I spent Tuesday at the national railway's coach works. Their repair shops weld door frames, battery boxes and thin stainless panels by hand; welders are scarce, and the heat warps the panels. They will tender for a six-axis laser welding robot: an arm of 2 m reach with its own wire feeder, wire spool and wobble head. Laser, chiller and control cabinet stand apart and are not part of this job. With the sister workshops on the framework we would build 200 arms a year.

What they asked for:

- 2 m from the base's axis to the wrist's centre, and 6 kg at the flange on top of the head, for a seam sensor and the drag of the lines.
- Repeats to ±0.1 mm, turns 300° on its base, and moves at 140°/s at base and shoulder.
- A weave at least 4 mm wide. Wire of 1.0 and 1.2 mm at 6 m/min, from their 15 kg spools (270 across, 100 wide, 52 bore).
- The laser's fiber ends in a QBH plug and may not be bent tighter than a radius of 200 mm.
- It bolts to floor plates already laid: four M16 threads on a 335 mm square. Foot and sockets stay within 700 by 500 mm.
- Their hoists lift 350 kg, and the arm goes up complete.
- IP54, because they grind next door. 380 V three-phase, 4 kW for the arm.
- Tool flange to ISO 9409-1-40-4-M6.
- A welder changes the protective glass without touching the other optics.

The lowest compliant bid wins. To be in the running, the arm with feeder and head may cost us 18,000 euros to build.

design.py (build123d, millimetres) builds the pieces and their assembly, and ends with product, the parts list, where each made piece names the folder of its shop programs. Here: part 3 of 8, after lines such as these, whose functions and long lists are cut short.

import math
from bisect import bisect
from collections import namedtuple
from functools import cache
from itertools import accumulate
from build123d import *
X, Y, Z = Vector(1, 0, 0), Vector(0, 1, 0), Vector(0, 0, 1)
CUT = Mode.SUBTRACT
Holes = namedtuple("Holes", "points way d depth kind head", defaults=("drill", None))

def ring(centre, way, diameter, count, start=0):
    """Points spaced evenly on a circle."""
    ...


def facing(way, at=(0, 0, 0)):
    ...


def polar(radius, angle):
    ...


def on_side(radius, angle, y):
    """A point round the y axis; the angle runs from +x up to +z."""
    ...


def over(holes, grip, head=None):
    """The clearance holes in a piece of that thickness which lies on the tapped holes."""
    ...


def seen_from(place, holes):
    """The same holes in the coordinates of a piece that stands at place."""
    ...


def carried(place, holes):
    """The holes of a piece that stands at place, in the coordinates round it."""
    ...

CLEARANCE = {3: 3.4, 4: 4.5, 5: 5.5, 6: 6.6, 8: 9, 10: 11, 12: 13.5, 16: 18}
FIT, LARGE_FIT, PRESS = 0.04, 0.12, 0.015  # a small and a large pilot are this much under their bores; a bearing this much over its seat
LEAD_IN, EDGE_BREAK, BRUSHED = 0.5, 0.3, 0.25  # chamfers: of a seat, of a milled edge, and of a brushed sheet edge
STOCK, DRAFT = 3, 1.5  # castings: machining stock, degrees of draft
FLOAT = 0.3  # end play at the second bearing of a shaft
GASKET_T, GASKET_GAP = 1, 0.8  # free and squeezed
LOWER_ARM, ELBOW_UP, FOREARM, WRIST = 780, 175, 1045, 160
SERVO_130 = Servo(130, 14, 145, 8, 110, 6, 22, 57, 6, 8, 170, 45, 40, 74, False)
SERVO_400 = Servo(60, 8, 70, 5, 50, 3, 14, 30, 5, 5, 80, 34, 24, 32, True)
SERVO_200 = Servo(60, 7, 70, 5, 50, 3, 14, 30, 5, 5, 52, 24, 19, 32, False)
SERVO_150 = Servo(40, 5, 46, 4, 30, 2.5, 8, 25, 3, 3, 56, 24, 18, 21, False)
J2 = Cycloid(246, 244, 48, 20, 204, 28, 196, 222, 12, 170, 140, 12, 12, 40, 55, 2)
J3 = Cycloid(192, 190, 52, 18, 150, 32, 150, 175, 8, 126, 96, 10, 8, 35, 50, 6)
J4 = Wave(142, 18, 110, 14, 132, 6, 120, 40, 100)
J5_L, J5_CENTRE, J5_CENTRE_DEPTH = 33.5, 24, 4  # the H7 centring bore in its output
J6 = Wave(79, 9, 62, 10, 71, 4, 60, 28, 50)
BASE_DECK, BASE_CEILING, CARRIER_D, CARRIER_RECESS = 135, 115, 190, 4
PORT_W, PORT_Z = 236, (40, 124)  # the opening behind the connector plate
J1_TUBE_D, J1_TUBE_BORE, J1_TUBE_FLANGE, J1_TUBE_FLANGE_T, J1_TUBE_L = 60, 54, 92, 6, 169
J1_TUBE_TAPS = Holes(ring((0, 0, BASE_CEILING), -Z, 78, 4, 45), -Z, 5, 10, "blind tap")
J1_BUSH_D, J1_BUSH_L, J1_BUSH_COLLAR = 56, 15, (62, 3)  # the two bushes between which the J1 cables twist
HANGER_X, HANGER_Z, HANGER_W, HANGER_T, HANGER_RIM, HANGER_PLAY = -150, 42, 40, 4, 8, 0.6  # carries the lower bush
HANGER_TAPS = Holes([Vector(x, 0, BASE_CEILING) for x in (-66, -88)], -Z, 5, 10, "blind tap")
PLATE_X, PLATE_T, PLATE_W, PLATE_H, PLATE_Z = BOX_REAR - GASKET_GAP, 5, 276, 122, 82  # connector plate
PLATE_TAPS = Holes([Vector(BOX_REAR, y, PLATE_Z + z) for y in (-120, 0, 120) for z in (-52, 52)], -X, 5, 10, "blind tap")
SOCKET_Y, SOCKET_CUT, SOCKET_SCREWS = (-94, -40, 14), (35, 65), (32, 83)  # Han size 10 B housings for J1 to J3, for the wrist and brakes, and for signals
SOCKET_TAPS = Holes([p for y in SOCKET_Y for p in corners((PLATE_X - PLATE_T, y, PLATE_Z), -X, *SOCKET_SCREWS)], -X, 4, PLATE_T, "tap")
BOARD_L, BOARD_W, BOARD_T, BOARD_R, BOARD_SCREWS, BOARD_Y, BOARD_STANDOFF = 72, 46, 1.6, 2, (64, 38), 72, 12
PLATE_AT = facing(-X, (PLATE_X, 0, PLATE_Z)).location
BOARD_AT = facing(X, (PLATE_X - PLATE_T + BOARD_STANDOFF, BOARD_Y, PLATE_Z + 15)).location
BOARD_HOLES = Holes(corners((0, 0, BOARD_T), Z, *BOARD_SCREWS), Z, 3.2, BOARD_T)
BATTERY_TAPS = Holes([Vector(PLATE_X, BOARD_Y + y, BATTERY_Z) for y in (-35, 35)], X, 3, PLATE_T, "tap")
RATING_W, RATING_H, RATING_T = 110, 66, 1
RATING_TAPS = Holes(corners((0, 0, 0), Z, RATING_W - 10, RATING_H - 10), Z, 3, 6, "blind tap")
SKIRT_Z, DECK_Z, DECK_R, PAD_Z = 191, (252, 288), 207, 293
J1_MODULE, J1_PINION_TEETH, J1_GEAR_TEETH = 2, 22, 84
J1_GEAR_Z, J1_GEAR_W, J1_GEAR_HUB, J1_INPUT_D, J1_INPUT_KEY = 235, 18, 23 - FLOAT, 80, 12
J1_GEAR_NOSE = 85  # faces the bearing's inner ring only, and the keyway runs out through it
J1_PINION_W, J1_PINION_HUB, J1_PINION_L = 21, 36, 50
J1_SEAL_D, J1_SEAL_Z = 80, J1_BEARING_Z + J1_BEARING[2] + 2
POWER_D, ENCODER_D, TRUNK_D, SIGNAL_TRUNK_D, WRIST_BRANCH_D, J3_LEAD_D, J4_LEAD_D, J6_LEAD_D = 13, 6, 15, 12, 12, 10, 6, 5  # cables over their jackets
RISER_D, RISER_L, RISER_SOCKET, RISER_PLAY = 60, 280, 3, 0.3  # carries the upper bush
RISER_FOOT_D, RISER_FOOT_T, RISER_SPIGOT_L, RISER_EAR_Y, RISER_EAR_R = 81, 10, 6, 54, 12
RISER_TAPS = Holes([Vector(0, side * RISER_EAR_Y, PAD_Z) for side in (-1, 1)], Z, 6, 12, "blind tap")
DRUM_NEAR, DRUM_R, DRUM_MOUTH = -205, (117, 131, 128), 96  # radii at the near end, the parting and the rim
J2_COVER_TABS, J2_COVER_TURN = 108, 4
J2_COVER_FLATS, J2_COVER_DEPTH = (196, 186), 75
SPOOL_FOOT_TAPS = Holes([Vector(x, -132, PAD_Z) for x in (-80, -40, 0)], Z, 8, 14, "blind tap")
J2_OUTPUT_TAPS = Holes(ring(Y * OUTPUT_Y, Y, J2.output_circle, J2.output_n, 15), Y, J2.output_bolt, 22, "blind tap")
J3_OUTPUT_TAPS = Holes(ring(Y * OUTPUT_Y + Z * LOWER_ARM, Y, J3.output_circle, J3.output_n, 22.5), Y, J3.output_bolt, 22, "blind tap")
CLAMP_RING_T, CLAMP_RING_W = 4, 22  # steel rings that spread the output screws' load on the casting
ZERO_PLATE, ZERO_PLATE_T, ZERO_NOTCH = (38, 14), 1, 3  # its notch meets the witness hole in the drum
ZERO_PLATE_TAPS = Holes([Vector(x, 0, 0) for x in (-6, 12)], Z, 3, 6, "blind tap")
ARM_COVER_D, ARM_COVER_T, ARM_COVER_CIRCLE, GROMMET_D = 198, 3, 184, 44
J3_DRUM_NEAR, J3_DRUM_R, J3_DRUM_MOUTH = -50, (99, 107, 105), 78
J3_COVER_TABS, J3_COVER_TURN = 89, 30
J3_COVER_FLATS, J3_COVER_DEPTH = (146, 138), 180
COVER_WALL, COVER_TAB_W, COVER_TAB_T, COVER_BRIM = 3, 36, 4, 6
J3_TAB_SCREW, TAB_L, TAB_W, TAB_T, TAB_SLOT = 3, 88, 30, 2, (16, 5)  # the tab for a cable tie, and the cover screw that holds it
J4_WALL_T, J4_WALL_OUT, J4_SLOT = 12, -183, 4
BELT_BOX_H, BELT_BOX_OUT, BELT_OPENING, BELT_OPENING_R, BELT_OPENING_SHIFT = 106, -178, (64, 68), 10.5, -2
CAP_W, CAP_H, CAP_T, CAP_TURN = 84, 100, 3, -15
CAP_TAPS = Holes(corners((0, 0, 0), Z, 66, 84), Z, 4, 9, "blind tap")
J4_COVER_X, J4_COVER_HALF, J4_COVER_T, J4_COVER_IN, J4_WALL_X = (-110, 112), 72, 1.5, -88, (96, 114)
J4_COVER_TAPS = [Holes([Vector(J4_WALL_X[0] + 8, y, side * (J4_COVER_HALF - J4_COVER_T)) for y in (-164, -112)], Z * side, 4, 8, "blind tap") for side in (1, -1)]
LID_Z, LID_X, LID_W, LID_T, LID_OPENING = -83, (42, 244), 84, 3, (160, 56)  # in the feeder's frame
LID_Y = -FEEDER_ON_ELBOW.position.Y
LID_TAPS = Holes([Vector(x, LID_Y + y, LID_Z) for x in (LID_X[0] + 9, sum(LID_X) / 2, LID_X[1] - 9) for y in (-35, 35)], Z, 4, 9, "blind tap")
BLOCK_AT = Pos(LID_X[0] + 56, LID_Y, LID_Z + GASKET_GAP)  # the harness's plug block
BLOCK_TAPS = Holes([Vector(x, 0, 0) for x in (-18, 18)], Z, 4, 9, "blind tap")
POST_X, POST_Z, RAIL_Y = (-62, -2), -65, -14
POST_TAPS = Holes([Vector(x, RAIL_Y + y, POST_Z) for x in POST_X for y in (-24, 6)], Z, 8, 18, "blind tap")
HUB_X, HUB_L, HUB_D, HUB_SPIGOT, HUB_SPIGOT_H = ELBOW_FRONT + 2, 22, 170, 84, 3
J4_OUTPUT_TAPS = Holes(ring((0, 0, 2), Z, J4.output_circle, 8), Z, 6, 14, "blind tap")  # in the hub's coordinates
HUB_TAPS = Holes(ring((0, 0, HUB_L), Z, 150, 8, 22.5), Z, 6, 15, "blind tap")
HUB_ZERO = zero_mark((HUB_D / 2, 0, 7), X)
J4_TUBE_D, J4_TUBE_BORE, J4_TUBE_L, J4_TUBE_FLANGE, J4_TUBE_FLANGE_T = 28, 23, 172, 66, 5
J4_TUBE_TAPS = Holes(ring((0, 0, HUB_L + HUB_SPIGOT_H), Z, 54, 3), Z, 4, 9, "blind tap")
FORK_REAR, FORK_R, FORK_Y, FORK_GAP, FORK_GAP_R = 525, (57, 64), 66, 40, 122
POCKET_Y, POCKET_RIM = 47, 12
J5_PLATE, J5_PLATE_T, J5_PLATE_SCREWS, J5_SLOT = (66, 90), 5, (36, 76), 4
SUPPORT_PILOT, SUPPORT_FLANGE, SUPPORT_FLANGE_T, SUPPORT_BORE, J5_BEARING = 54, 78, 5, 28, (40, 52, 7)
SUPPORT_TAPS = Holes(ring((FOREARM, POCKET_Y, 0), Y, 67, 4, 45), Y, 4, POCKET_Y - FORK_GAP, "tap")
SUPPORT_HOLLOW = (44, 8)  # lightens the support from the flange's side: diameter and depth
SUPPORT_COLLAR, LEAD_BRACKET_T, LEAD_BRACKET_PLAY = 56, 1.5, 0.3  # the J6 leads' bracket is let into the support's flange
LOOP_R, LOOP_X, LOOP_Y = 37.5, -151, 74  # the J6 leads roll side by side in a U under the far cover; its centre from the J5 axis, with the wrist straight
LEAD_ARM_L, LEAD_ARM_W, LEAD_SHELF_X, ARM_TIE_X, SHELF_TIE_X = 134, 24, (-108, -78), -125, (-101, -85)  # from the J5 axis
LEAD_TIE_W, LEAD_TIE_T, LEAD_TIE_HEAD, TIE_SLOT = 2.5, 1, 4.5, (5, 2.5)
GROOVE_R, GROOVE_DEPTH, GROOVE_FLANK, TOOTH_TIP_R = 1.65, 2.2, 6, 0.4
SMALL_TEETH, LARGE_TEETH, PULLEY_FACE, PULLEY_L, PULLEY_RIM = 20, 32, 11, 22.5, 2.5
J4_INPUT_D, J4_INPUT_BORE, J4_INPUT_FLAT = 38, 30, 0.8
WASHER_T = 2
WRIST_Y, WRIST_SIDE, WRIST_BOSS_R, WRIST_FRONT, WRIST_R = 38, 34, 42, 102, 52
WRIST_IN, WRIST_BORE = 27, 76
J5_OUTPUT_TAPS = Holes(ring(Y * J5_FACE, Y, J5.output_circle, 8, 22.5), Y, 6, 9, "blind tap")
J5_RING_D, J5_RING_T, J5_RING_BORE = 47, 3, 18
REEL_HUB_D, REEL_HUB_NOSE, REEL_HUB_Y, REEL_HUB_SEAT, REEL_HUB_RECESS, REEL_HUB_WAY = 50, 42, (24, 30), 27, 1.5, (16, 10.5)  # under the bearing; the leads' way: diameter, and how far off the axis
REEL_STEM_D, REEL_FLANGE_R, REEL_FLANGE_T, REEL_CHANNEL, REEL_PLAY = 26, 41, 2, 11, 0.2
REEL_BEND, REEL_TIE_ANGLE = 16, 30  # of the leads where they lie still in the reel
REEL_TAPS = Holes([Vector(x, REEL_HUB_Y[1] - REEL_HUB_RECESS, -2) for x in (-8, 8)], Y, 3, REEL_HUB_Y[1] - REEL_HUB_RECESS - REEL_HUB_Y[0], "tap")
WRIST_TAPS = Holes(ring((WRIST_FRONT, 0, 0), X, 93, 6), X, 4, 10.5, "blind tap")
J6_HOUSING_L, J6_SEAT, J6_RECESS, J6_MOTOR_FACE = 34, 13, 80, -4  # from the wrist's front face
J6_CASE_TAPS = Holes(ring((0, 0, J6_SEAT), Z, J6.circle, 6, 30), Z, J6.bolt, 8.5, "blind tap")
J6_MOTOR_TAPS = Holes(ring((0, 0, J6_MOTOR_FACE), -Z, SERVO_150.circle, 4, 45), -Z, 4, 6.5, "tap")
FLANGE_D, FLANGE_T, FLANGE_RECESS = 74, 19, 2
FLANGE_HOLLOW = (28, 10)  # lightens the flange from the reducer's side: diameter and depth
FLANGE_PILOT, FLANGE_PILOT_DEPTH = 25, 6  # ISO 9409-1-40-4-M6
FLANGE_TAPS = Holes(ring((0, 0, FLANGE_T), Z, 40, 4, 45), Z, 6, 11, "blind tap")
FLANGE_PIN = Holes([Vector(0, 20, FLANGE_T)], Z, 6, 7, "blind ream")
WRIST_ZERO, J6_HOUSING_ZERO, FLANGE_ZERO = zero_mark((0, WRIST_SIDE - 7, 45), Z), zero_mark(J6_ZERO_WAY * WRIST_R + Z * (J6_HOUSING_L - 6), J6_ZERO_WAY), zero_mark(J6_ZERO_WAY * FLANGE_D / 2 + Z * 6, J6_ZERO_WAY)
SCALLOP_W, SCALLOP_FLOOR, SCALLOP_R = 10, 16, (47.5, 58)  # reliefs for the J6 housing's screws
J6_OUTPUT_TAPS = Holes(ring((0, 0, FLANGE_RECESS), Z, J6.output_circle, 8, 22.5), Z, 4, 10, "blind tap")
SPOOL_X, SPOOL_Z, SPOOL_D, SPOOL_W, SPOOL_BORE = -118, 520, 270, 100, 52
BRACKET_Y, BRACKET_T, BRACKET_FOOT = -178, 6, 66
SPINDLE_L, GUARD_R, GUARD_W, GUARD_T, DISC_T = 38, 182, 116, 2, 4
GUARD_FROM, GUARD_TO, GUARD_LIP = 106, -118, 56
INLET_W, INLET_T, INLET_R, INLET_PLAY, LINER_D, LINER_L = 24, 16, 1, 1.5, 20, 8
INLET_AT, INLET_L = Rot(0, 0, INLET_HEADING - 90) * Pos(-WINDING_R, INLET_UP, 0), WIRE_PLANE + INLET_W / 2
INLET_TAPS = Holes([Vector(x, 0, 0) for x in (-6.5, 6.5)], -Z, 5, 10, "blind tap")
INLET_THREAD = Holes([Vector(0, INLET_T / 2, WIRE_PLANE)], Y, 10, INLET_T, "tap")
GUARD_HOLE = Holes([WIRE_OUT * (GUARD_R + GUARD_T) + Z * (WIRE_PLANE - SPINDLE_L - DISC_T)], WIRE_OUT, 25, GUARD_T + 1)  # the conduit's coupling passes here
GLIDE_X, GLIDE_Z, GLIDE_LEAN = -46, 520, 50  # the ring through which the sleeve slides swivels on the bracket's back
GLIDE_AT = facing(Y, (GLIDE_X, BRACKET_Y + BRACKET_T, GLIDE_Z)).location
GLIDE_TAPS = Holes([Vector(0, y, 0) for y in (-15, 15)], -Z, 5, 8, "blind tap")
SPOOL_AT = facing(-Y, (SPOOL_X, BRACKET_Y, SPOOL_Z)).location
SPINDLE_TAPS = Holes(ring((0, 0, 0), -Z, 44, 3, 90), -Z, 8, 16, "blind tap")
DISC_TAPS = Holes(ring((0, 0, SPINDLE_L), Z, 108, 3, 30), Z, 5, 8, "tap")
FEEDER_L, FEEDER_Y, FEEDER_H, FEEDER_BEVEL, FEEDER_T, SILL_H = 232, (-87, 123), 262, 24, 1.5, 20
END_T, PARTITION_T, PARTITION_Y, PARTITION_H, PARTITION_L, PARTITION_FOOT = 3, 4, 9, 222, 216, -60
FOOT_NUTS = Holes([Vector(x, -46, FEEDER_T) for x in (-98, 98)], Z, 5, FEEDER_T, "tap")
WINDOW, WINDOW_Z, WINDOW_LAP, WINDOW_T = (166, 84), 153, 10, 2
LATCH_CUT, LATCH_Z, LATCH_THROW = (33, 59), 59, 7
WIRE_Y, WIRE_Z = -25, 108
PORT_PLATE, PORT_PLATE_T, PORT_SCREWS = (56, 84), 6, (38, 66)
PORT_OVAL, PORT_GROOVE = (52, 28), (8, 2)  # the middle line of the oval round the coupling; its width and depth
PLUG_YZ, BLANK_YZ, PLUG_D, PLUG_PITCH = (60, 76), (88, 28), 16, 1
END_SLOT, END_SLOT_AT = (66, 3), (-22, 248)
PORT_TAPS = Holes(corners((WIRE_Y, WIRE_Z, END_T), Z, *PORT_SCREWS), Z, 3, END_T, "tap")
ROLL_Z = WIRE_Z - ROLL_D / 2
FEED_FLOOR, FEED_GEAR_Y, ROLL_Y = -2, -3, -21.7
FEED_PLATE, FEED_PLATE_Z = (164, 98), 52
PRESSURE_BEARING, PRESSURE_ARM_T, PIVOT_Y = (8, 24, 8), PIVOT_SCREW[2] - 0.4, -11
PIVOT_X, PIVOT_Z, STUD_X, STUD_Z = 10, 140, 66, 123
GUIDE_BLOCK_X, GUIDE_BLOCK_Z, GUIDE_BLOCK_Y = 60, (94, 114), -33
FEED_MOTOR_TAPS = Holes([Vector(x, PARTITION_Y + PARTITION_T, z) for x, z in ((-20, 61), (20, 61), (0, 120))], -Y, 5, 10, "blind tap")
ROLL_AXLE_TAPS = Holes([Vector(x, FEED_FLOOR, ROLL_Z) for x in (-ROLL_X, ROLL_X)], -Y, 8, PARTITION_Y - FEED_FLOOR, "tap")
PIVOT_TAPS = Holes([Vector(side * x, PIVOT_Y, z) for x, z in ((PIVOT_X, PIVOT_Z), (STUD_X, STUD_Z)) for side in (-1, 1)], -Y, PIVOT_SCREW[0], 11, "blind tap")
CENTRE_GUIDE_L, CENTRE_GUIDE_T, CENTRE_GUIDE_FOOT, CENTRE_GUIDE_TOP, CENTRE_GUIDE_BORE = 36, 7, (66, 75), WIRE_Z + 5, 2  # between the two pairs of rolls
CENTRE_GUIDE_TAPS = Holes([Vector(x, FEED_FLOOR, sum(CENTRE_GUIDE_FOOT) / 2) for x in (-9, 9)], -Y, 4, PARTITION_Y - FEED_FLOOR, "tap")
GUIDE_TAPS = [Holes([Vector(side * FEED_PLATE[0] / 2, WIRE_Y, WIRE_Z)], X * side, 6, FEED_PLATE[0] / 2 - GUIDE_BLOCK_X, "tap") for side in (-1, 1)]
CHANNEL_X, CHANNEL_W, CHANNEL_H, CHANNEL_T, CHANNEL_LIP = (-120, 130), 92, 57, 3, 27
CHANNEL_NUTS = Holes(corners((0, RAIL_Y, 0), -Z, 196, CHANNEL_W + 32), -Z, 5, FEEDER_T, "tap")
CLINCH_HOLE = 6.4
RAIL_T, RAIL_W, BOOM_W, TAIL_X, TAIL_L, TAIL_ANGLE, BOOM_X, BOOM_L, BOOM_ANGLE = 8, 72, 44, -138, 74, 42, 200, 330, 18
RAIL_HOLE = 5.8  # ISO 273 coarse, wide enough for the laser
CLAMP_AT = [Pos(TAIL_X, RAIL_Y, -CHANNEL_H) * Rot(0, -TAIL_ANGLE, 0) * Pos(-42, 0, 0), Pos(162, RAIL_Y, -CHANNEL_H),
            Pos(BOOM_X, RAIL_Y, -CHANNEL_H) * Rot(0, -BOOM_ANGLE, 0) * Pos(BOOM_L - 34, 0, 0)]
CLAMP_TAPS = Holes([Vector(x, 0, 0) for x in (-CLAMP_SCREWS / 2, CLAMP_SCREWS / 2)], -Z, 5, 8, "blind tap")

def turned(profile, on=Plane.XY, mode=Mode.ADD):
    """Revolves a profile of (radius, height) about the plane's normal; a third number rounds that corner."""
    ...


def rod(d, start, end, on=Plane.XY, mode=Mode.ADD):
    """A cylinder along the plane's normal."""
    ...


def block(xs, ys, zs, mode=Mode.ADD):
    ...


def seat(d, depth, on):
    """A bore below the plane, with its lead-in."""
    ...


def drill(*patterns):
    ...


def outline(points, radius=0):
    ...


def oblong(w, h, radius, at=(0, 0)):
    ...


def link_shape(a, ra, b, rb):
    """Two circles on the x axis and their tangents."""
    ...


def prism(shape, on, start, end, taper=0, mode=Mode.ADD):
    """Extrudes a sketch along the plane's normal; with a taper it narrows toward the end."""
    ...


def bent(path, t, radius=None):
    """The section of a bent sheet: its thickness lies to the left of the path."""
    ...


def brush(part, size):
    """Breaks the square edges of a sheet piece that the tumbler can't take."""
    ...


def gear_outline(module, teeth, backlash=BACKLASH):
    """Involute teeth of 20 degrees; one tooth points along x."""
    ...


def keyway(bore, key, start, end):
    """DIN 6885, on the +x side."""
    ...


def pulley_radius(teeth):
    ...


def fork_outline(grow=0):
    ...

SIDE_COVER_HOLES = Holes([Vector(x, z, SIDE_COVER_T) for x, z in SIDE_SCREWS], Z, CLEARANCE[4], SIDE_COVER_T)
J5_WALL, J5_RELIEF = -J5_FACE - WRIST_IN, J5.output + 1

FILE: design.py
# ================================================================ transmission
def make_j1_gear():  # the teeth of gear and pinion are not ground after hardening
    with BuildPart() as gear:
        prism(gear_outline(J1_MODULE, J1_GEAR_TEETH), Plane.XY, 0, J1_GEAR_W)
        rod(J1_INPUT_D + 12, J1_GEAR_W, J1_GEAR_HUB - 2)
        rod(J1_GEAR_NOSE, J1_GEAR_W, J1_GEAR_HUB)
        seat(J1_INPUT_D, J1_GEAR_HUB, facing(-Z))
        keyway(J1_INPUT_D, J1_INPUT_KEY, 0, J1_GEAR_HUB)
    return gear.part


def make_j1_pinion():
    with BuildPart() as pinion:
        prism(gear_outline(J1_MODULE, J1_PINION_TEETH), Plane.XY, J1_PINION_L - J1_PINION_W, J1_PINION_L)
        rod(J1_PINION_HUB, 0, J1_PINION_L)
        seat(SERVO_130.shaft, J1_PINION_L, facing(-Z))
        keyway(SERVO_130.shaft, SERVO_130.key, 0, J1_PINION_L)
    return pinion.part


def tube_profile(d, bore, length, flange, t):
    r, b = (d - FIT) / 2, bore / 2
    return [(b + 1, 0), (flange / 2, 0), (flange / 2, t), (r, t), (r, t + length - 1), (r - 1, t + length), (b + 1, t + length), (b, t + length - 1), (b, 1)]


J1_TUBE_AT = Pos(0, 0, BASE_CEILING - J1_TUBE_FLANGE_T)
J1_TUBE_HOLES = seen_from(J1_TUBE_AT, over(J1_TUBE_TAPS, J1_TUBE_FLANGE_T))
J1_TUBE_PROFILE = tube_profile(J1_TUBE_D, J1_TUBE_BORE, J1_TUBE_L, J1_TUBE_FLANGE, J1_TUBE_FLANGE_T)
J4_TUBE_AT = facing(-Z, Z * (HUB_L + HUB_SPIGOT_H + J4_TUBE_FLANGE_T)).location
J4_TUBE_HOLES = seen_from(J4_TUBE_AT, over(J4_TUBE_TAPS, J4_TUBE_FLANGE_T))
J4_TUBE_PROFILE = tube_profile(J4_TUBE_D, J4_TUBE_BORE, J4_TUBE_L, J4_TUBE_FLANGE, J4_TUBE_FLANGE_T)


def make_j1_cable_tube():
    with BuildPart() as tube:
        turned(J1_TUBE_PROFILE)
        drill(J1_TUBE_HOLES)
    return tube.part


def make_j1_hanger():  # its ring lies round the J1 tube's flange, and its eye faces the sockets
    with BuildPart() as hanger:
        prism(bent([(0, BASE_CEILING), (HANGER_X, BASE_CEILING), (HANGER_X, HANGER_Z)], HANGER_T), Plane.XZ, -HANGER_W / 2, HANGER_W / 2)
        for d, on in ((J1_TUBE_FLANGE + HANGER_PLAY, facing(-Z, Z * BASE_CEILING)), (J1_BUSH_D, facing(X, (HANGER_X, 0, HANGER_Z)))):
            rod(d + 2 * HANGER_RIM, 0, HANGER_T, on)
            rod(d, 0, HANGER_T, on, CUT)
        drill(over(HANGER_TAPS, HANGER_T))
    return hanger.part


RISER_FOOT_AT, RISER_AT = Pos(0, 0, PAD_Z), Pos(0, 0, PAD_Z + RISER_FOOT_T - RISER_SOCKET)
RISER_FOOT_HOLES = seen_from(RISER_FOOT_AT, over(RISER_TAPS, RISER_FOOT_T))

def riser_foot_outline():
    with BuildSketch() as shape:
        for turn in (-90, 90):
            add(link_shape(0, RISER_FOOT_D / 2, RISER_EAR_Y, RISER_EAR_R), rotation=turn)
    return shape.sketch


def make_j1_riser_foot():  # its spigot stands in the seal's bore, and its flange on sealant
    r = (J1_SEAL_D - RISER_PLAY) / 2
    with BuildPart() as foot:
        prism(riser_foot_outline(), Plane.XY, 0, RISER_FOOT_T)
        turned([(0, -RISER_SPIGOT_L), (r - EDGE_BREAK, -RISER_SPIGOT_L), (r, EDGE_BREAK - RISER_SPIGOT_L), (r, 0), (0, 0)])
        seat(RISER_D + RISER_PLAY, RISER_SOCKET, Plane.XY.offset(RISER_FOOT_T))
        rod(J1_BUSH_D, -RISER_SPIGOT_L, RISER_FOOT_T, mode=CUT)
        drill(RISER_FOOT_HOLES)
    return foot.part


def make_j1_riser():  # carries the J1 tube's bore on upward, between the J1 motor and the drum
    with BuildPart() as riser:
        rod(RISER_D, 0, RISER_L)
        rod(J1_BUSH_D, 0, RISER_L, mode=CUT)
    return riser.part


def make_j4_cable_tube():
    with BuildPart() as tube:
        turned(J4_TUBE_PROFILE)
        drill(J4_TUBE_HOLES)
    return tube.part


HUB_HOLES = over(J4_OUTPUT_TAPS, HUB_L - 2, (11, 7))


def make_j4_hub():
    top, spigot = HUB_L + HUB_SPIGOT_H, (HUB_SPIGOT - LARGE_FIT) / 2
    with BuildPart() as hub:
        turned([(0, 0), (HUB_D / 2 - 1, 0), (HUB_D / 2, 1), (HUB_D / 2, HUB_L - 1), (HUB_D / 2 - 1, HUB_L), (spigot, HUB_L), (spigot, top - LEAD_IN), (spigot - LEAD_IN, top), (0, top)])
        seat(J4.output, 2, facing(-Z))
        seat(J4_TUBE_D, top, Plane.XY.offset(top))
        drill(HUB_HOLES, HUB_TAPS, J4_TUBE_TAPS, HUB_ZERO)
    return hub.part


def pulley(teeth, bore):
    """A stock HTD 5M pulley: round-bottomed grooves with open flanks and rounded tips."""
    r, flank = pulley_radius(teeth), Vector(polar(2, GROOVE_FLANK))
    with BuildSketch(mode=Mode.PRIVATE) as toothed:
        Circle(r)
        with PolarLocations(r - GROOVE_DEPTH + GROOVE_R, teeth):
            Circle(GROOVE_R, mode=CUT)
            Polygon((0, -GROOVE_R), (flank.X, -GROOVE_R - flank.Y), (flank.X, GROOVE_R + flank.Y), (0, GROOVE_R), align=None, mode=CUT)
        fillet([v for v in toothed.vertices() if math.hypot(v.X, v.Y) > r - 0.01], TOOTH_TIP_R)
    rod(2 * round(r + PULLEY_RIM), 0, PULLEY_L - PULLEY_FACE)
    prism(toothed.sketch, Plane.XY, PULLEY_L - PULLEY_FACE, PULLEY_L)
    seat(bore, PULLEY_L, facing(-Z))


def make_small_pulley():
    with BuildPart() as wheel:
        pulley(SMALL_TEETH, SERVO_400.shaft)
        keyway(SERVO_400.shaft, SERVO_400.key, 0, PULLEY_L)
    return wheel.part


PULLEY_HUB_R = round(pulley_radius(LARGE_TEETH) + PULLEY_RIM)
PULLEY_TAPS = [Holes([way * PULLEY_HUB_R + Z * (PULLEY_L - PULLEY_FACE) / 2], way, 5, 10, "tap") for way in (X, Y)]


def make_j4_pulley():
    with BuildPart() as wheel:
        pulley(LARGE_TEETH, J4_INPUT_D)
        drill(*PULLEY_TAPS)
    return wheel.part


def make_shaft_washer():  # holds a pulley on its shaft and the belt on the pulley
    with BuildPart() as washer:
        with BuildSketch():
            Circle(round(pulley_radius(SMALL_TEETH) + PULLEY_RIM))
            Circle(CLEARANCE[5] / 2, mode=CUT)
        extrude(amount=WASHER_T)
    return washer.part


J5_PLATE_HOLES = Holes(ring((0, 0, J5_PLATE_T), Z, SERVO_200.circle, 4, 45), Z, SERVO_200.bolt, J5_PLATE_T, "tap")


def make_j5_motor_plate():  # its slots tension the belt
    with BuildPart() as plate:
        with BuildSketch():
            RectangleRounded(*J5_PLATE, 8)
            Circle(SERVO_200.pilot / 2 + 0.15, mode=CUT)
            with GridLocations(*J5_PLATE_SCREWS, 2, 2):
                SlotCenterToCenter(J5_SLOT, CLEARANCE[5], mode=CUT)
        extrude(amount=J5_PLATE_T)
        drill(J5_PLATE_HOLES)
    return plate.part


SUPPORT_AT = facing(-Y, (FOREARM, POCKET_Y + SUPPORT_FLANGE_T, 0)).location
SUPPORT_HOLES = seen_from(SUPPORT_AT, over(SUPPORT_TAPS, SUPPORT_FLANGE_T - LEAD_BRACKET_T))
SUPPORT_STEPS = [POCKET_Y + SUPPORT_FLANGE_T - y for y in (POCKET_Y, FORK_GAP, WRIST_Y + FLOAT, WRIST_Y - J5_BEARING[2])]


def make_j5_support():  # the bearing's inner ring slides on its g6 journal
    flange, pilot, shoulder, end = SUPPORT_STEPS
    r, journal, bore = (SUPPORT_PILOT - FIT) / 2, (J5_BEARING[0] - FIT / 2) / 2, SUPPORT_BORE / 2
    hollow, floor = SUPPORT_HOLLOW[0] / 2, SUPPORT_HOLLOW[1]
    with BuildPart() as support:
        turned([(bore + 2, floor), (hollow, floor), (hollow, 0), (SUPPORT_COLLAR / 2 - LEAD_IN, 0), (SUPPORT_COLLAR / 2, LEAD_IN), (SUPPORT_COLLAR / 2, LEAD_BRACKET_T),
                (SUPPORT_FLANGE / 2, LEAD_BRACKET_T), (SUPPORT_FLANGE / 2, flange), (r, flange), (r, pilot - LEAD_IN), (r - LEAD_IN, pilot), (journal + 1.5, pilot), (journal + 1.5, shoulder),
                (journal, shoulder), (journal, end - LEAD_IN), (journal - LEAD_IN, end), (bore + 2, end), (bore, end - 2), (bore, floor + 2)])
        drill(SUPPORT_HOLES)
    return support.part


FORK_AT = Pos(FOREARM, 0, 0)
LEAD_ARM_Y, CORE_R = POCKET_Y + SUPPORT_FLANGE_T, LOOP_R - J6_LEAD_D / 2
LEAD_BRACKET_Y = LEAD_ARM_Y - LEAD_BRACKET_T


def make_j5_lead_bracket():  # the J6 leads come in along its arm, and turn back onto the shelf that holds the still end of their loop
    t, (slot_l, slot_w) = LEAD_BRACKET_T, TIE_SLOT
    with BuildPart() as bracket:
        with BuildSketch(facing(Y, Y * LEAD_BRACKET_Y)):
            Circle(SUPPORT_FLANGE / 2)
            with Locations((-LEAD_ARM_L / 2, 0)):
                RectangleRounded(LEAD_ARM_L, LEAD_ARM_W, 4)
            Circle((SUPPORT_COLLAR + LEAD_BRACKET_PLAY) / 2, mode=CUT)
            with Locations((ARM_TIE_X, 0)), GridLocations(0, 2 * J6_LEAD_D + slot_w, 1, 2):
                Rectangle(slot_l, slot_w, mode=CUT)
        extrude(amount=t)
        prism(bent([(LOOP_Y + J6_LEAD_D, CORE_R), (LEAD_BRACKET_Y, CORE_R), (LEAD_BRACKET_Y, 0)], t), facing(X), *LEAD_SHELF_X)
        for x in SHELF_TIE_X:
            block((x - slot_l / 2, x + slot_l / 2), (LOOP_Y - J6_LEAD_D - slot_w, LOOP_Y - J6_LEAD_D), (CORE_R - t, CORE_R), CUT)
        drill(seen_from(FORK_AT, over(SUPPORT_TAPS, SUPPORT_FLANGE_T)))
    return bracket.part


REEL_HUB_AT = facing(Y, Y * REEL_HUB_Y[0]).location
REEL_HUB_HOLES = [seen_from(REEL_HUB_AT, holes) for holes in (REEL_TAPS, Holes([Vector(0, REEL_HUB_Y[1], REEL_HUB_WAY[1])], Y, REEL_HUB_WAY[0], REEL_HUB_Y[1] - REEL_HUB_Y[0]))]


def make_j5_reel_hub():  # bonded into the wrist housing with retaining compound, its way toward the witness hole
    r, nose, shoulder, top = (REEL_HUB_D - FIT) / 2, REEL_HUB_NOSE / 2, REEL_HUB_SEAT - REEL_HUB_Y[0], REEL_HUB_Y[1] - REEL_HUB_Y[0]
    with BuildPart() as hub:
        turned([(0, 0), (nose - LEAD_IN, 0), (nose, LEAD_IN), (nose, shoulder), (r - EDGE_BREAK, shoulder), (r, shoulder + EDGE_BREAK), (r, top), (0, top)])
        seat(REEL_STEM_D + REEL_PLAY, REEL_HUB_RECESS, Plane.XY.offset(top))
        drill(*REEL_HUB_HOLES)
    return hub.part


REEL_Y = [LOOP_Y + side * (REEL_CHANNEL / 2 + REEL_FLANGE_T) for side in (-1, 1)]
REEL_EXIT = math.degrees(math.acos(REEL_BEND / (LOOP_R - REEL_BEND)))  # here the leads' way out of the stem runs into the rim
REEL_NOSE, REEL_TIE_AT = on_side(LOOP_R - REEL_BEND, REEL_EXIT, 0), Rot(0, 90 - REEL_TIE_ANGLE, 0) * Pos(0, LOOP_Y, CORE_R)
REEL_HOLES = over(REEL_TAPS, REEL_Y[0] + REEL_FLANGE_T - REEL_TAPS.points[0].Y)


def make_j5_cable_reel():  # turns with the wrist and winds the J6 leads on and off; its slotted stem takes them through the support
    foot, stem, half, wall = REEL_TAPS.points[0].Y, REEL_STEM_D / 2, J6_LEAD_D / 2 + REEL_PLAY, LEAD_BRACKET_T
    slot_end, nose, mouth = REEL_NOSE.Z - REEL_BEND - J6_LEAD_D - half, (REEL_NOSE.X, REEL_NOSE.Z), polar(2 * LOOP_R, REEL_EXIT)
    low, high = REEL_Y[0] + REEL_FLANGE_T, REEL_Y[1] - REEL_FLANGE_T
    with BuildPart() as reel:
        turned([(0, foot), (stem - EDGE_BREAK, foot), (stem, foot + EDGE_BREAK), (stem, REEL_Y[0], 3), (REEL_FLANGE_R, REEL_Y[0]), (REEL_FLANGE_R, low - LEAD_IN), (CORE_R, low),
                (CORE_R, high), (REEL_FLANGE_R, high + LEAD_IN), (REEL_FLANGE_R, REEL_Y[1]), (CORE_R - wall, REEL_Y[1]), (CORE_R - wall, low), (0, low)], facing(Y))
        with BuildSketch(Plane.XZ):  # the leads are laid in from the side
            Polygon((-half, slot_end), (half, slot_end), (half, REEL_NOSE.Z), nose, mouth, (-half, mouth[1]), align=None)
            with Locations(nose):
                Circle(REEL_BEND - half, mode=CUT)
        extrude(amount=-REEL_Y[1], mode=CUT)
        with BuildSketch(Plane.XZ.offset(-low)), Locations(nose):  # the wall that turns them onto the rim
            Circle(REEL_BEND - half)
            Circle(REEL_BEND - half - wall, mode=CUT)
            Polygon((0, 0), *(polar(LOOP_R, angle) for angle in (REEL_EXIT, 110, 180)), align=None, mode=Mode.INTERSECT)
        extrude(amount=low - REEL_Y[1])
        with BuildSketch(Plane(REEL_TIE_AT).offset(-wall - TIE_SLOT[1])), GridLocations(0, 2 * (J6_LEAD_D + REEL_FLANGE_T), 1, 2):
            Rectangle(TIE_SLOT[0], 2 * REEL_FLANGE_T)
        extrude(amount=REEL_BEND, mode=CUT)
        drill(REEL_HOLES)
    return reel.part


J5_RING_AT = facing(-Y, Y * (J5_RING_T - WRIST_IN)).location
J5_RING_HOLES = seen_from(J5_RING_AT, over(J5_OUTPUT_TAPS, J5_WALL + J5_RING_T)._replace(depth=J5_RING_T))


def make_j5_clamp_ring():  # spreads the output screws' load, and its spigot centres the wrist on the reducer
    r, bore, end = (J5_CENTRE - FIT / 2) / 2, J5_RING_BORE / 2, J5_RING_T + J5_WALL + J5_CENTRE_DEPTH - LEAD_IN
    with BuildPart() as clamp:
        turned([(bore, 0), (J5_RING_D / 2, 0), (J5_RING_D / 2, J5_RING_T), (r, J5_RING_T), (r, end - LEAD_IN), (r - LEAD_IN, end), (bore, end)])
        drill(J5_RING_HOLES)
    return clamp.part


J6_HOUSING_AT = facing(X, X * WRIST_FRONT).location
J6_HOUSING_HOLES = seen_from(J6_HOUSING_AT, over(WRIST_TAPS, SCALLOP_FLOOR))
J6_FLOOR = J6_MOTOR_FACE + J6_MOTOR_TAPS.depth


def make_j6_housing():
    spigot = (WRIST_BORE - FIT) / 2
    with BuildPart() as housing:
        turned([(0, J6_MOTOR_FACE), (spigot - LEAD_IN, J6_MOTOR_FACE), (spigot, J6_MOTOR_FACE + LEAD_IN), (spigot, 0), (WRIST_R - 0.5, 0), (WRIST_R, 0.5), (WRIST_R, J6_HOUSING_L - 1), (WRIST_R - 1, J6_HOUSING_L), (0, J6_HOUSING_L)])
        seat(J6_RECESS, J6_HOUSING_L - J6_SEAT, Plane.XY.offset(J6_HOUSING_L))
        seat(J6.pilot, J6_SEAT - J6_FLOOR, Plane.XY.offset(J6_SEAT))
        rod(SERVO_150.pilot, J6_MOTOR_FACE, J6_SEAT, mode=CUT)
        with BuildSketch(Plane.XY.offset(SCALLOP_FLOOR)):
            with PolarLocations(sum(SCALLOP_R) / 2, len(WRIST_TAPS.points)):
                SlotCenterToCenter(SCALLOP_R[1] - SCALLOP_R[0], SCALLOP_W)
        extrude(amount=J6_HOUSING_L, mode=CUT)
        drill(J6_HOUSING_HOLES, J6_CASE_TAPS, J6_MOTOR_TAPS, J6_HOUSING_ZERO)
    return housing.part


FLANGE_HOLES = over(J6_OUTPUT_TAPS, FLANGE_T - FLANGE_RECESS, (7.5, 5))


def make_tool_flange():  # ISO 9409-1-40-4-M6
    with BuildPart() as flange:
        rod(FLANGE_D, 0, FLANGE_T)
        chamfer(flange.edges().filter_by(GeomType.CIRCLE), 1)
        seat(J6.output, FLANGE_RECESS, facing(-Z))
        rod(FLANGE_HOLLOW[0], 0, FLANGE_HOLLOW[1], mode=CUT)
        seat(FLANGE_PILOT, FLANGE_PILOT_DEPTH, Plane.XY.offset(FLANGE_T))
        drill(FLANGE_HOLES, FLANGE_TAPS, FLANGE_PIN, FLANGE_ZERO)
    return flange.part


# ================================================================ covers and plates
def cover_ears(mouth, tabs):
    with BuildSketch() as ears:
        with PolarLocations((mouth - 9 + tabs + 9) / 2, 4):
            RectangleRounded(tabs + 18 - mouth, COVER_TAB_W, 3)
    return ears.sketch


def motor_cover(flats, depth, tabs, mouth, blend=0):
    """An octagonal hood with four screw tabs, and a brim that lands all round the drum's mouth."""
    def hood(wall, corner):
        with BuildSketch(mode=Mode.PRIVATE) as rim:
            RegularPolygon(flats[0] / 2 - wall, 8, major_radius=False, rotation=22.5)
            if corner:
                fillet(rim.vertices(), corner)
        prism(rim.sketch, Plane.XY, 0, depth - wall, math.degrees(math.atan2((flats[0] - flats[1]) / 2, depth)))

    hood(0, 2 * COVER_WALL)
    turned([(0, 0), (mouth + COVER_BRIM, 0), (mouth + COVER_BRIM - 0.1, COVER_WALL), (0, COVER_WALL)])
    if blend:
        fillet(faces().filter_by(Plane.XY).sort_by(Axis.Z)[1].inner_wires()[0].edges(), blend)
    extrude(cover_ears(mouth, tabs), COVER_TAB_T, taper=DRAFT)
    with BuildPart(mode=Mode.PRIVATE) as hollow:  # its corners are rounded against cracking
        hood(COVER_WALL, 0)
        fillet(hollow.edges().group_by(Axis.Z)[1], COVER_WALL)
        fillet(hollow.edges().group_by(Axis.Z)[-1], COVER_WALL / 2)
    add(hollow.part, mode=CUT)
    drill(Holes(ring(Z * COVER_TAB_T, Z, 2 * tabs, 4), Z, CLEARANCE[5], COVER_TAB_T))


def make_j2_motor_cover():
    with BuildPart() as cover:
        motor_cover(J2_COVER_FLATS, J2_COVER_DEPTH, J2_COVER_TABS, DRUM_MOUTH)
        for y in (-56, 0, 56):
            prism(oblong(88, 30, 2, (-8, y)), Plane.XY, J2_COVER_DEPTH, J2_COVER_DEPTH + 2, 20)
            prism(oblong(83, 25, 2, (-8, y)), Plane.XY.offset(-COVER_WALL), J2_COVER_DEPTH, J2_COVER_DEPTH + 2, 20, CUT)
    return cover.part


def make_j3_motor_cover():
    with BuildPart() as cover:
        motor_cover(J3_COVER_FLATS, J3_COVER_DEPTH, J3_COVER_TABS, J3_DRUM_MOUTH, COVER_WALL)
        for y in (-31, 0, 31):
            prism(oblong(64, 14, 6.5, (0, y)), Plane.XY.rotated((0, 0, -45)), J3_COVER_DEPTH, J3_COVER_DEPTH + 3, 35)
            prism(oblong(60, 10, 4.5, (0, y)), Plane.XY.rotated((0, 0, -45)).offset(-COVER_WALL), J3_COVER_DEPTH, J3_COVER_DEPTH + 3, 35, CUT)
    return cover.part


def make_cable_tab():
    with BuildPart() as tab:
        with BuildSketch():
            with Locations((TAB_L / 2 - 12, 11 - TAB_W / 2)):
                RectangleRounded(TAB_L, TAB_W, 3)
            Circle(CLEARANCE[5] / 2, mode=CUT)
            with Locations((TAB_L - 22, 11 - TAB_W / 2)):
                SlotOverall(*TAB_SLOT, rotation=90, mode=CUT)
        extrude(amount=TAB_T)
    return tab.part


def make_j4_motor_cover():
    (rear, front), half, t, out = J4_COVER_X, J4_COVER_HALF, J4_COVER_T, J4_WALL_OUT - 2 * J4_COVER_T
    with BuildPart() as cover:
        prism(bent([(J4_COVER_IN, half), (out, half), (out, -half), (J4_COVER_IN, -half)], t), facing(X), rear + 2 * t, front)
        prism(bent([(rear, J4_COVER_IN), (rear, out), (0, out)], t), Plane.XY, 3 * t - half, half - 3 * t)
        drill(*(over(taps, t) for taps in J4_COVER_TAPS))
    return cover.part


def make_belt_cap():
    with BuildPart() as cap:
        extrude(oblong(CAP_W, CAP_H, 10), CAP_T)
        drill(over(CAP_TAPS, CAP_T))
    return cap.part


def gasket(outside, inside, screws, d=4):
    extrude(outside - inside, GASKET_T, dir=Z)
    drill(Holes([Vector(p.X, p.Y, GASKET_T) for p in screws.points], Z, CLEARANCE[d], GASKET_T))


def cover_gasket(mouth, tabs):
    with BuildSketch() as shape:
        Circle(mouth + COVER_BRIM)
        add(cover_ears(mouth, tabs))
        Circle(mouth, mode=CUT)
        with PolarLocations(tabs, 4):
            Circle(CLEARANCE[5] / 2, mode=CUT)
    extrude(shape.sketch, GASKET_T)


def make_j2_cover_gasket():
    with BuildPart() as seal:
        cover_gasket(DRUM_MOUTH, J2_COVER_TABS)
    return seal.part


def make_j3_cover_gasket():
    with BuildPart() as seal:
        cover_gasket(J3_DRUM_MOUTH, J3_COVER_TABS)
    return seal.part


def make_connector_gasket():
    with BuildPart() as seal:
        gasket(oblong(PLATE_W, PLATE_H, 8), oblong(PORT_W, PORT_Z[1] - PORT_Z[0], 20), seen_from(PLATE_AT, PLATE_TAPS), PLATE_TAPS.d)
    return seal.part


def make_belt_cap_gasket():
    with BuildPart() as seal:
        gasket(oblong(CAP_W, CAP_H, 10), oblong(*BELT_OPENING, BELT_OPENING_R, (BELT_OPENING_SHIFT, 0)), CAP_TAPS)
    return seal.part


def make_forearm_gasket():
    with BuildPart() as seal:
        gasket(fork_outline(), fork_outline(-POCKET_RIM), SIDE_COVER_HOLES)
    return seal.part


def make_lid_gasket():
    with BuildPart() as seal:
        gasket(oblong(LID_X[1] - LID_X[0], LID_W, 8), oblong(*LID_OPENING, 20), seen_from(LID_AT, LID_TAPS))
    return seal.part


def clamp_ring(unit, taps):
    with BuildSketch() as shape:
        Circle((unit.output_circle + CLAMP_RING_W) / 2)
        Circle((unit.output_circle - CLAMP_RING_W) / 2, mode=CUT)
        with PolarLocations(unit.output_circle / 2, unit.output_n, 180 / unit.output_n):
            Circle(CLEARANCE[taps.d] / 2, mode=CUT)
    extrude(shape.sketch, CLAMP_RING_T)


def make_j2_clamp_ring():
    with BuildPart() as plate:
        clamp_ring(J2, J2_OUTPUT_TAPS)
    return plate.part


def make_j3_clamp_ring():
    with BuildPart() as plate:
        clamp_ring(J3, J3_OUTPUT_TAPS)
    return plate.part


def make_zero_plate():
    end = -ZERO_PLATE[0] / 2
    with BuildPart() as plate:
        with BuildSketch():
            RectangleRounded(*ZERO_PLATE, 2)
            Polygon((end, -ZERO_NOTCH / 2), (end + ZERO_NOTCH, 0), (end, ZERO_NOTCH / 2), align=None, mode=CUT)
        extrude(amount=ZERO_PLATE_T)
        drill(over(ZERO_PLATE_TAPS, ZERO_PLATE_T))
    return plate.part


def make_arm_cover():
    with BuildPart() as cover:
        with BuildSketch():
            Circle(ARM_COVER_D / 2)
            Circle(GROMMET_D / 2, mode=CUT)
            with PolarLocations(ARM_COVER_CIRCLE / 2, 4, 45):
                Circle(CLEARANCE[5] / 2, mode=CUT)
        extrude(amount=ARM_COVER_T)
    return cover.part


LID_AT = Pos(sum(LID_X) / 2, LID_Y, LID_Z + GASKET_GAP)


def make_elbow_lid():
    with BuildPart() as lid:
        extrude(oblong(LID_X[1] - LID_X[0], LID_W, 8), LID_T)
        drill(seen_from(LID_AT, over(LID_TAPS, GASKET_GAP + LID_T)), seen_from(LID_AT, carried(BLOCK_AT, over(BLOCK_TAPS, LID_T))))
    return lid.part


STANDOFF_D = 4.2
PLATE_TAPPED = [seen_from(PLATE_AT, holes) for holes in (SOCKET_TAPS, BATTERY_TAPS)]
STANDOFF_HOLES = seen_from(PLATE_AT, carried(BOARD_AT * Pos(0, 0, PLATE_T - BOARD_STANDOFF - BOARD_T), BOARD_HOLES))._replace(d=STANDOFF_D, depth=PLATE_T)


def make_connector_plate():
    with BuildPart() as plate:
        with BuildSketch():
            RectangleRounded(PLATE_W, PLATE_H, 8)
            with Locations(*((y, 0) for y in SOCKET_Y)):
                RectangleRounded(*SOCKET_CUT, 3, mode=CUT)
        extrude(amount=PLATE_T)
        drill(seen_from(PLATE_AT, over(PLATE_TAPS, GASKET_GAP + PLATE_T)), STANDOFF_HOLES, *PLATE_TAPPED)
    return plate.part


def make_battery_board():
    with BuildPart() as board:
        extrude(oblong(BOARD_L, BOARD_W, BOARD_R), BOARD_T)
        drill(BOARD_HOLES)
    return board.part


def make_rating_plate():
    with BuildPart() as plate:
        extrude(oblong(RATING_W, RATING_H, 3), RATING_T)
        drill(over(RATING_TAPS, RATING_T))
    return plate.part


# ================================================================ spool holder
HUB_FLANGE_R = 45


def make_spool_bracket(edge_break=BRUSHED):  # its upper arm carries the wire inlet
    inlet = (SPOOL_AT * INLET_AT).position
    side = [(-100, PAD_Z - 20), (36, PAD_Z - 20), (36, PAD_Z + 76), (GLIDE_X + 30, SPOOL_Z + 10), (inlet.X + 17, inlet.Z + 16), (inlet.X - 19, inlet.Z + 16),
            (inlet.X - 36, SPOOL_Z + 44), (SPOOL_X - 52, SPOOL_Z + 44), (-100, PAD_Z + 50)]
    with BuildPart() as bracket:
        prism(bent([(BRACKET_Y, inlet.Z + 20), (BRACKET_Y, PAD_Z), (BRACKET_Y + BRACKET_FOOT, PAD_Z)], BRACKET_T, 8), facing(X), -200, 100)
        prism(outline(side, 12), Plane.XZ, 0, 300, mode=Mode.INTERSECT)
        brush(bracket.part, edge_break)
        drill(over(SPOOL_FOOT_TAPS, BRACKET_T), *(carried(place, over(taps, BRACKET_T)) for place, taps in ((SPOOL_AT, SPINDLE_TAPS), (SPOOL_AT * INLET_AT, INLET_TAPS), (GLIDE_AT, GLIDE_TAPS))))
    return bracket.part

def make_guard_disc():
    with BuildPart() as disc:
        with BuildSketch():
            Circle(GUARD_R + GUARD_T)
            Circle(HUB_FLANGE_R + 2, mode=CUT)
            with Locations(INLET_AT):
                RectangleRounded(INLET_W + 2 * INLET_PLAY, INLET_T + 2 * INLET_PLAY, INLET_R + 2 * INLET_PLAY, mode=CUT)
        extrude(amount=DISC_T)
        drill(seen_from(Pos(0, 0, SPINDLE_L), over(DISC_TAPS, DISC_T)))
    return disc.part


def make_wire_inlet():  # a post on the steel bracket, between spool and guard: the liner screws into one side, the conduit's coupling into the other
    with BuildPart() as inlet:
        extrude(oblong(INLET_W, INLET_T, INLET_R), INLET_L)
        drill(INLET_TAPS, INLET_THREAD)
    return inlet.part


def make_spool_guard():
    with BuildPart() as guard:
        with BuildSketch():
            with BuildLine():
                for r in (GUARD_R, GUARD_R + GUARD_T):
                    ThreePointArc(polar(r, GUARD_FROM), polar(r, 0), polar(r, GUARD_TO))
                for angle, turn in ((GUARD_FROM, 90), (GUARD_TO, -90)):
                    inner, outer, lip = Vector(polar(GUARD_R, angle)), Vector(polar(GUARD_R + GUARD_T, angle)), Vector(polar(GUARD_LIP, angle + turn))
                    Polyline(inner, inner + lip, outer + lip, outer)
            make_face()
        extrude(amount=GUARD_W, dir=Z)
        drill(GUARD_HOLE)
    return guard.part


# ================================================================ wire feeder
NEAR, FAR, RIDGE, EAVES = *FEEDER_Y, sum(FEEDER_Y) / 2, FEEDER_H - FEEDER_BEVEL


def make_feeder_channel():
    near, far = RAIL_Y - CHANNEL_W / 2, RAIL_Y + CHANNEL_W / 2
    with BuildPart() as channel:
        prism(bent([(near - CHANNEL_LIP, -CHANNEL_T), (near, -CHANNEL_T), (near, -CHANNEL_H), (far, -CHANNEL_H), (far, -CHANNEL_T), (far + CHANNEL_LIP, -CHANNEL_T)], CHANNEL_T), facing(X), *CHANNEL_X)
        drill(over(CHANNEL_NUTS, CHANNEL_T), over(POST_TAPS, RAIL_T + CHANNEL_T))
    return channel.part


def make_sleeve_rail(edge_break=BRUSHED):
    tail, boom = Vector(TAIL_X, -CHANNEL_H), Vector(BOOM_X, -CHANNEL_H)
    plan = [(-300, RAIL_W / 2), (BOOM_X - 60, RAIL_W / 2), (BOOM_X - 20, BOOM_W / 2), (700, BOOM_W / 2)]
    with BuildPart() as rail:
        prism(bent([boom + Vector(polar(BOOM_L, BOOM_ANGLE)), boom, tail, tail - Vector(polar(TAIL_L, TAIL_ANGLE))], RAIL_T, 12), Plane.XZ, -100, 100)
        prism(outline([(x, RAIL_Y - y) for x, y in plan] + [(x, RAIL_Y + y) for x, y in plan[::-1]]), Plane.XY, -200, 200, mode=Mode.INTERSECT)
        brush(rail.part, edge_break)
        drill(over(POST_TAPS, RAIL_T), *(carried(at, over(CLAMP_TAPS, RAIL_T)._replace(d=RAIL_HOLE)) for at in CLAMP_AT))
    return rail.part


def make_feeder_case(edge_break=BRUSHED):
    with BuildPart() as case:
        prism(bent([(NEAR, SILL_H), (NEAR, 0), (FAR, 0), (FAR, EAVES), (FAR - FEEDER_BEVEL, FEEDER_H), (RIDGE + 2, FEEDER_H)], FEEDER_T), facing(X), -FEEDER_L / 2, FEEDER_L / 2)
        brush(case.part, edge_break)
        drill(CHANNEL_NUTS._replace(d=CLINCH_HOLE), FOOT_NUTS._replace(d=CLINCH_HOLE), Holes([Vector(p.X, p.Y, FEEDER_T) for p in POST_TAPS.points], Z, 16, FEEDER_T))
    return case.part


END_TAPS = Holes([Vector(*at, END_T) for at in (PLUG_YZ, BLANK_YZ)], Z, PLUG_D, END_T, "tap")


def make_feeder_end():
    near, far, top, bevel = NEAR + FEEDER_T, FAR - FEEDER_T, FEEDER_H - FEEDER_T, FEEDER_BEVEL - 0.8
    with BuildPart() as end:
        extrude(outline([(near, FEEDER_T), (far, FEEDER_T), (far, top - bevel), (far - bevel, top), (near + bevel, top), (near, top - bevel)], 2), END_T)
        prism(oblong(*END_SLOT, 1.4, END_SLOT_AT), Plane.XY, 0, END_T, mode=CUT)
        drill(Holes([Vector(WIRE_Y, WIRE_Z, END_T)], Z, 16, END_T), PORT_TAPS, END_TAPS)
    return end.part


def make_feeder_door(edge_break=BRUSHED):
    with BuildPart() as door:
        prism(bent([(RIDGE - 2, FEEDER_H), (NEAR + FEEDER_BEVEL, FEEDER_H), (NEAR, EAVES), (NEAR, SILL_H + 2)], FEEDER_T), facing(X), -FEEDER_L / 2, FEEDER_L / 2)
        prism(oblong(*WINDOW, 5, (0, WINDOW_Z)), Plane.XZ, 0, -NEAR, mode=CUT)
        brush(door.part, edge_break)
        prism(oblong(*LATCH_CUT, 3, (0, LATCH_Z)), Plane.XZ, 0, -NEAR, mode=CUT)
    return door.part


def make_feeder_window():
    with BuildPart() as window:
        extrude(oblong(WINDOW[0] + 2 * WINDOW_LAP, WINDOW[1] + 2 * WINDOW_LAP, 6), WINDOW_T)
    return window.part


PORT_SCREW_TAPS = carried(Pos(-WIRE_Y, -WIRE_Z, -END_T), PORT_TAPS)
PORT_THREAD = Holes([Vector(0, 0, PORT_PLATE_T)], Z, 10, PORT_PLATE_T, "tap")


def port_oval(grow=0):
    with BuildSketch() as oval:
        SlotOverall(PORT_OVAL[0] + grow, PORT_OVAL[1] + grow, rotation=90)
    return oval.sketch


def make_port_plate():
    with BuildPart() as plate:
        with BuildSketch():
            RectangleRounded(*PORT_PLATE, 8)
        extrude(amount=PORT_PLATE_T)
        prism(port_oval(PORT_GROOVE[0]) - port_oval(-PORT_GROOVE[0]), Plane.XY, PORT_PLATE_T - PORT_GROOVE[1], PORT_PLATE_T, mode=CUT)
        drill(PORT_THREAD, over(PORT_SCREW_TAPS, PORT_PLATE_T))
    return plate.part


FEED_SHAFT_D, FEED_KEY, FEED_SHAFT_HOLE = 10, 3, 16


def make_feeder_partition():
    back = PARTITION_Y + PARTITION_T
    with BuildPart() as partition:
        prism(bent([(PARTITION_FOOT, FEEDER_T), (back, FEEDER_T), (back, PARTITION_H)], PARTITION_T, 5), facing(X), -PARTITION_L / 2, PARTITION_L / 2)
        drill(over(FOOT_NUTS, PARTITION_T), over(FEED_MOTOR_TAPS, PARTITION_T), Holes([Vector(0, PARTITION_Y, ROLL_Z)], -Y, FEED_SHAFT_HOLE, PARTITION_T),
              Holes([Vector(p.X, PARTITION_Y, p.Z) for p in ROLL_AXLE_TAPS.points], -Y, CLEARANCE[ROLL_AXLE_TAPS.d], PARTITION_T))
    return partition.part


PIVOT_BAR, STUD_BOSS_TOP = (PIVOT_X + 12, PIVOT_Z - 10), STUD_Z + 8
FEED_PLATE_HOLES = [over(FEED_MOTOR_TAPS, PARTITION_Y + PARTITION_T - FEED_FLOOR)._replace(depth=PARTITION_Y - FEED_FLOOR), Holes([Vector(0, FEED_FLOOR, ROLL_Z)], -Y, FEED_SHAFT_HOLE, PARTITION_Y - FEED_FLOOR)]


def make_feed_plate():
    half, top = FEED_PLATE[0] / 2, FEED_PLATE_Z + FEED_PLATE[1]
    with BuildPart() as plate:
        block((-half, half), (FEED_FLOOR, PARTITION_Y), (FEED_PLATE_Z, top))
        block((-PIVOT_BAR[0], PIVOT_BAR[0]), (PIVOT_Y, FEED_FLOOR), (PIVOT_BAR[1], top))
        for side in (-1, 1):
            block((side * GUIDE_BLOCK_X, side * half), (GUIDE_BLOCK_Y, FEED_FLOOR), GUIDE_BLOCK_Z)
            block((side * GUIDE_BLOCK_X, side * half), (PIVOT_Y, FEED_FLOOR), (GUIDE_BLOCK_Z[1], STUD_BOSS_TOP))
        drill(*FEED_PLATE_HOLES, ROLL_AXLE_TAPS, PIVOT_TAPS, CENTRE_GUIDE_TAPS, *GUIDE_TAPS)
    return plate.part


CENTRE_GUIDE_HOLES = over(CENTRE_GUIDE_TAPS, FEED_FLOOR - WIRE_Y + CENTRE_GUIDE_T / 2)
CENTRE_GUIDE_BORES = [Holes([Vector(side * CENTRE_GUIDE_L / 2, WIRE_Y, WIRE_Z)], X * side, d, depth, "blind") for side in (-1, 1) for d, depth in ((4, 1), (CENTRE_GUIDE_BORE, CENTRE_GUIDE_L / 2 + 1))]


def make_centre_guide():
    front, back, (foot, shelf), top = WIRE_Y - CENTRE_GUIDE_T / 2, WIRE_Y + CENTRE_GUIDE_T / 2, CENTRE_GUIDE_FOOT, CENTRE_GUIDE_TOP
    with BuildPart() as guide:
        with BuildSketch(facing(X)):
            Polygon((front, foot), (FEED_FLOOR, foot), (FEED_FLOOR, shelf), (back, shelf), (back, top), (front, top), align=None)
        extrude(amount=CENTRE_GUIDE_L / 2, both=True)
        drill(CENTRE_GUIDE_HOLES, *CENTRE_GUIDE_BORES)
    return guide.part


FEED_HUB_D, FEED_HUB_L = 20, 17
FEED_PINION_TAP = Holes([Vector(0, FEED_HUB_D / 2, 12)], Y, 4, 6, "tap")
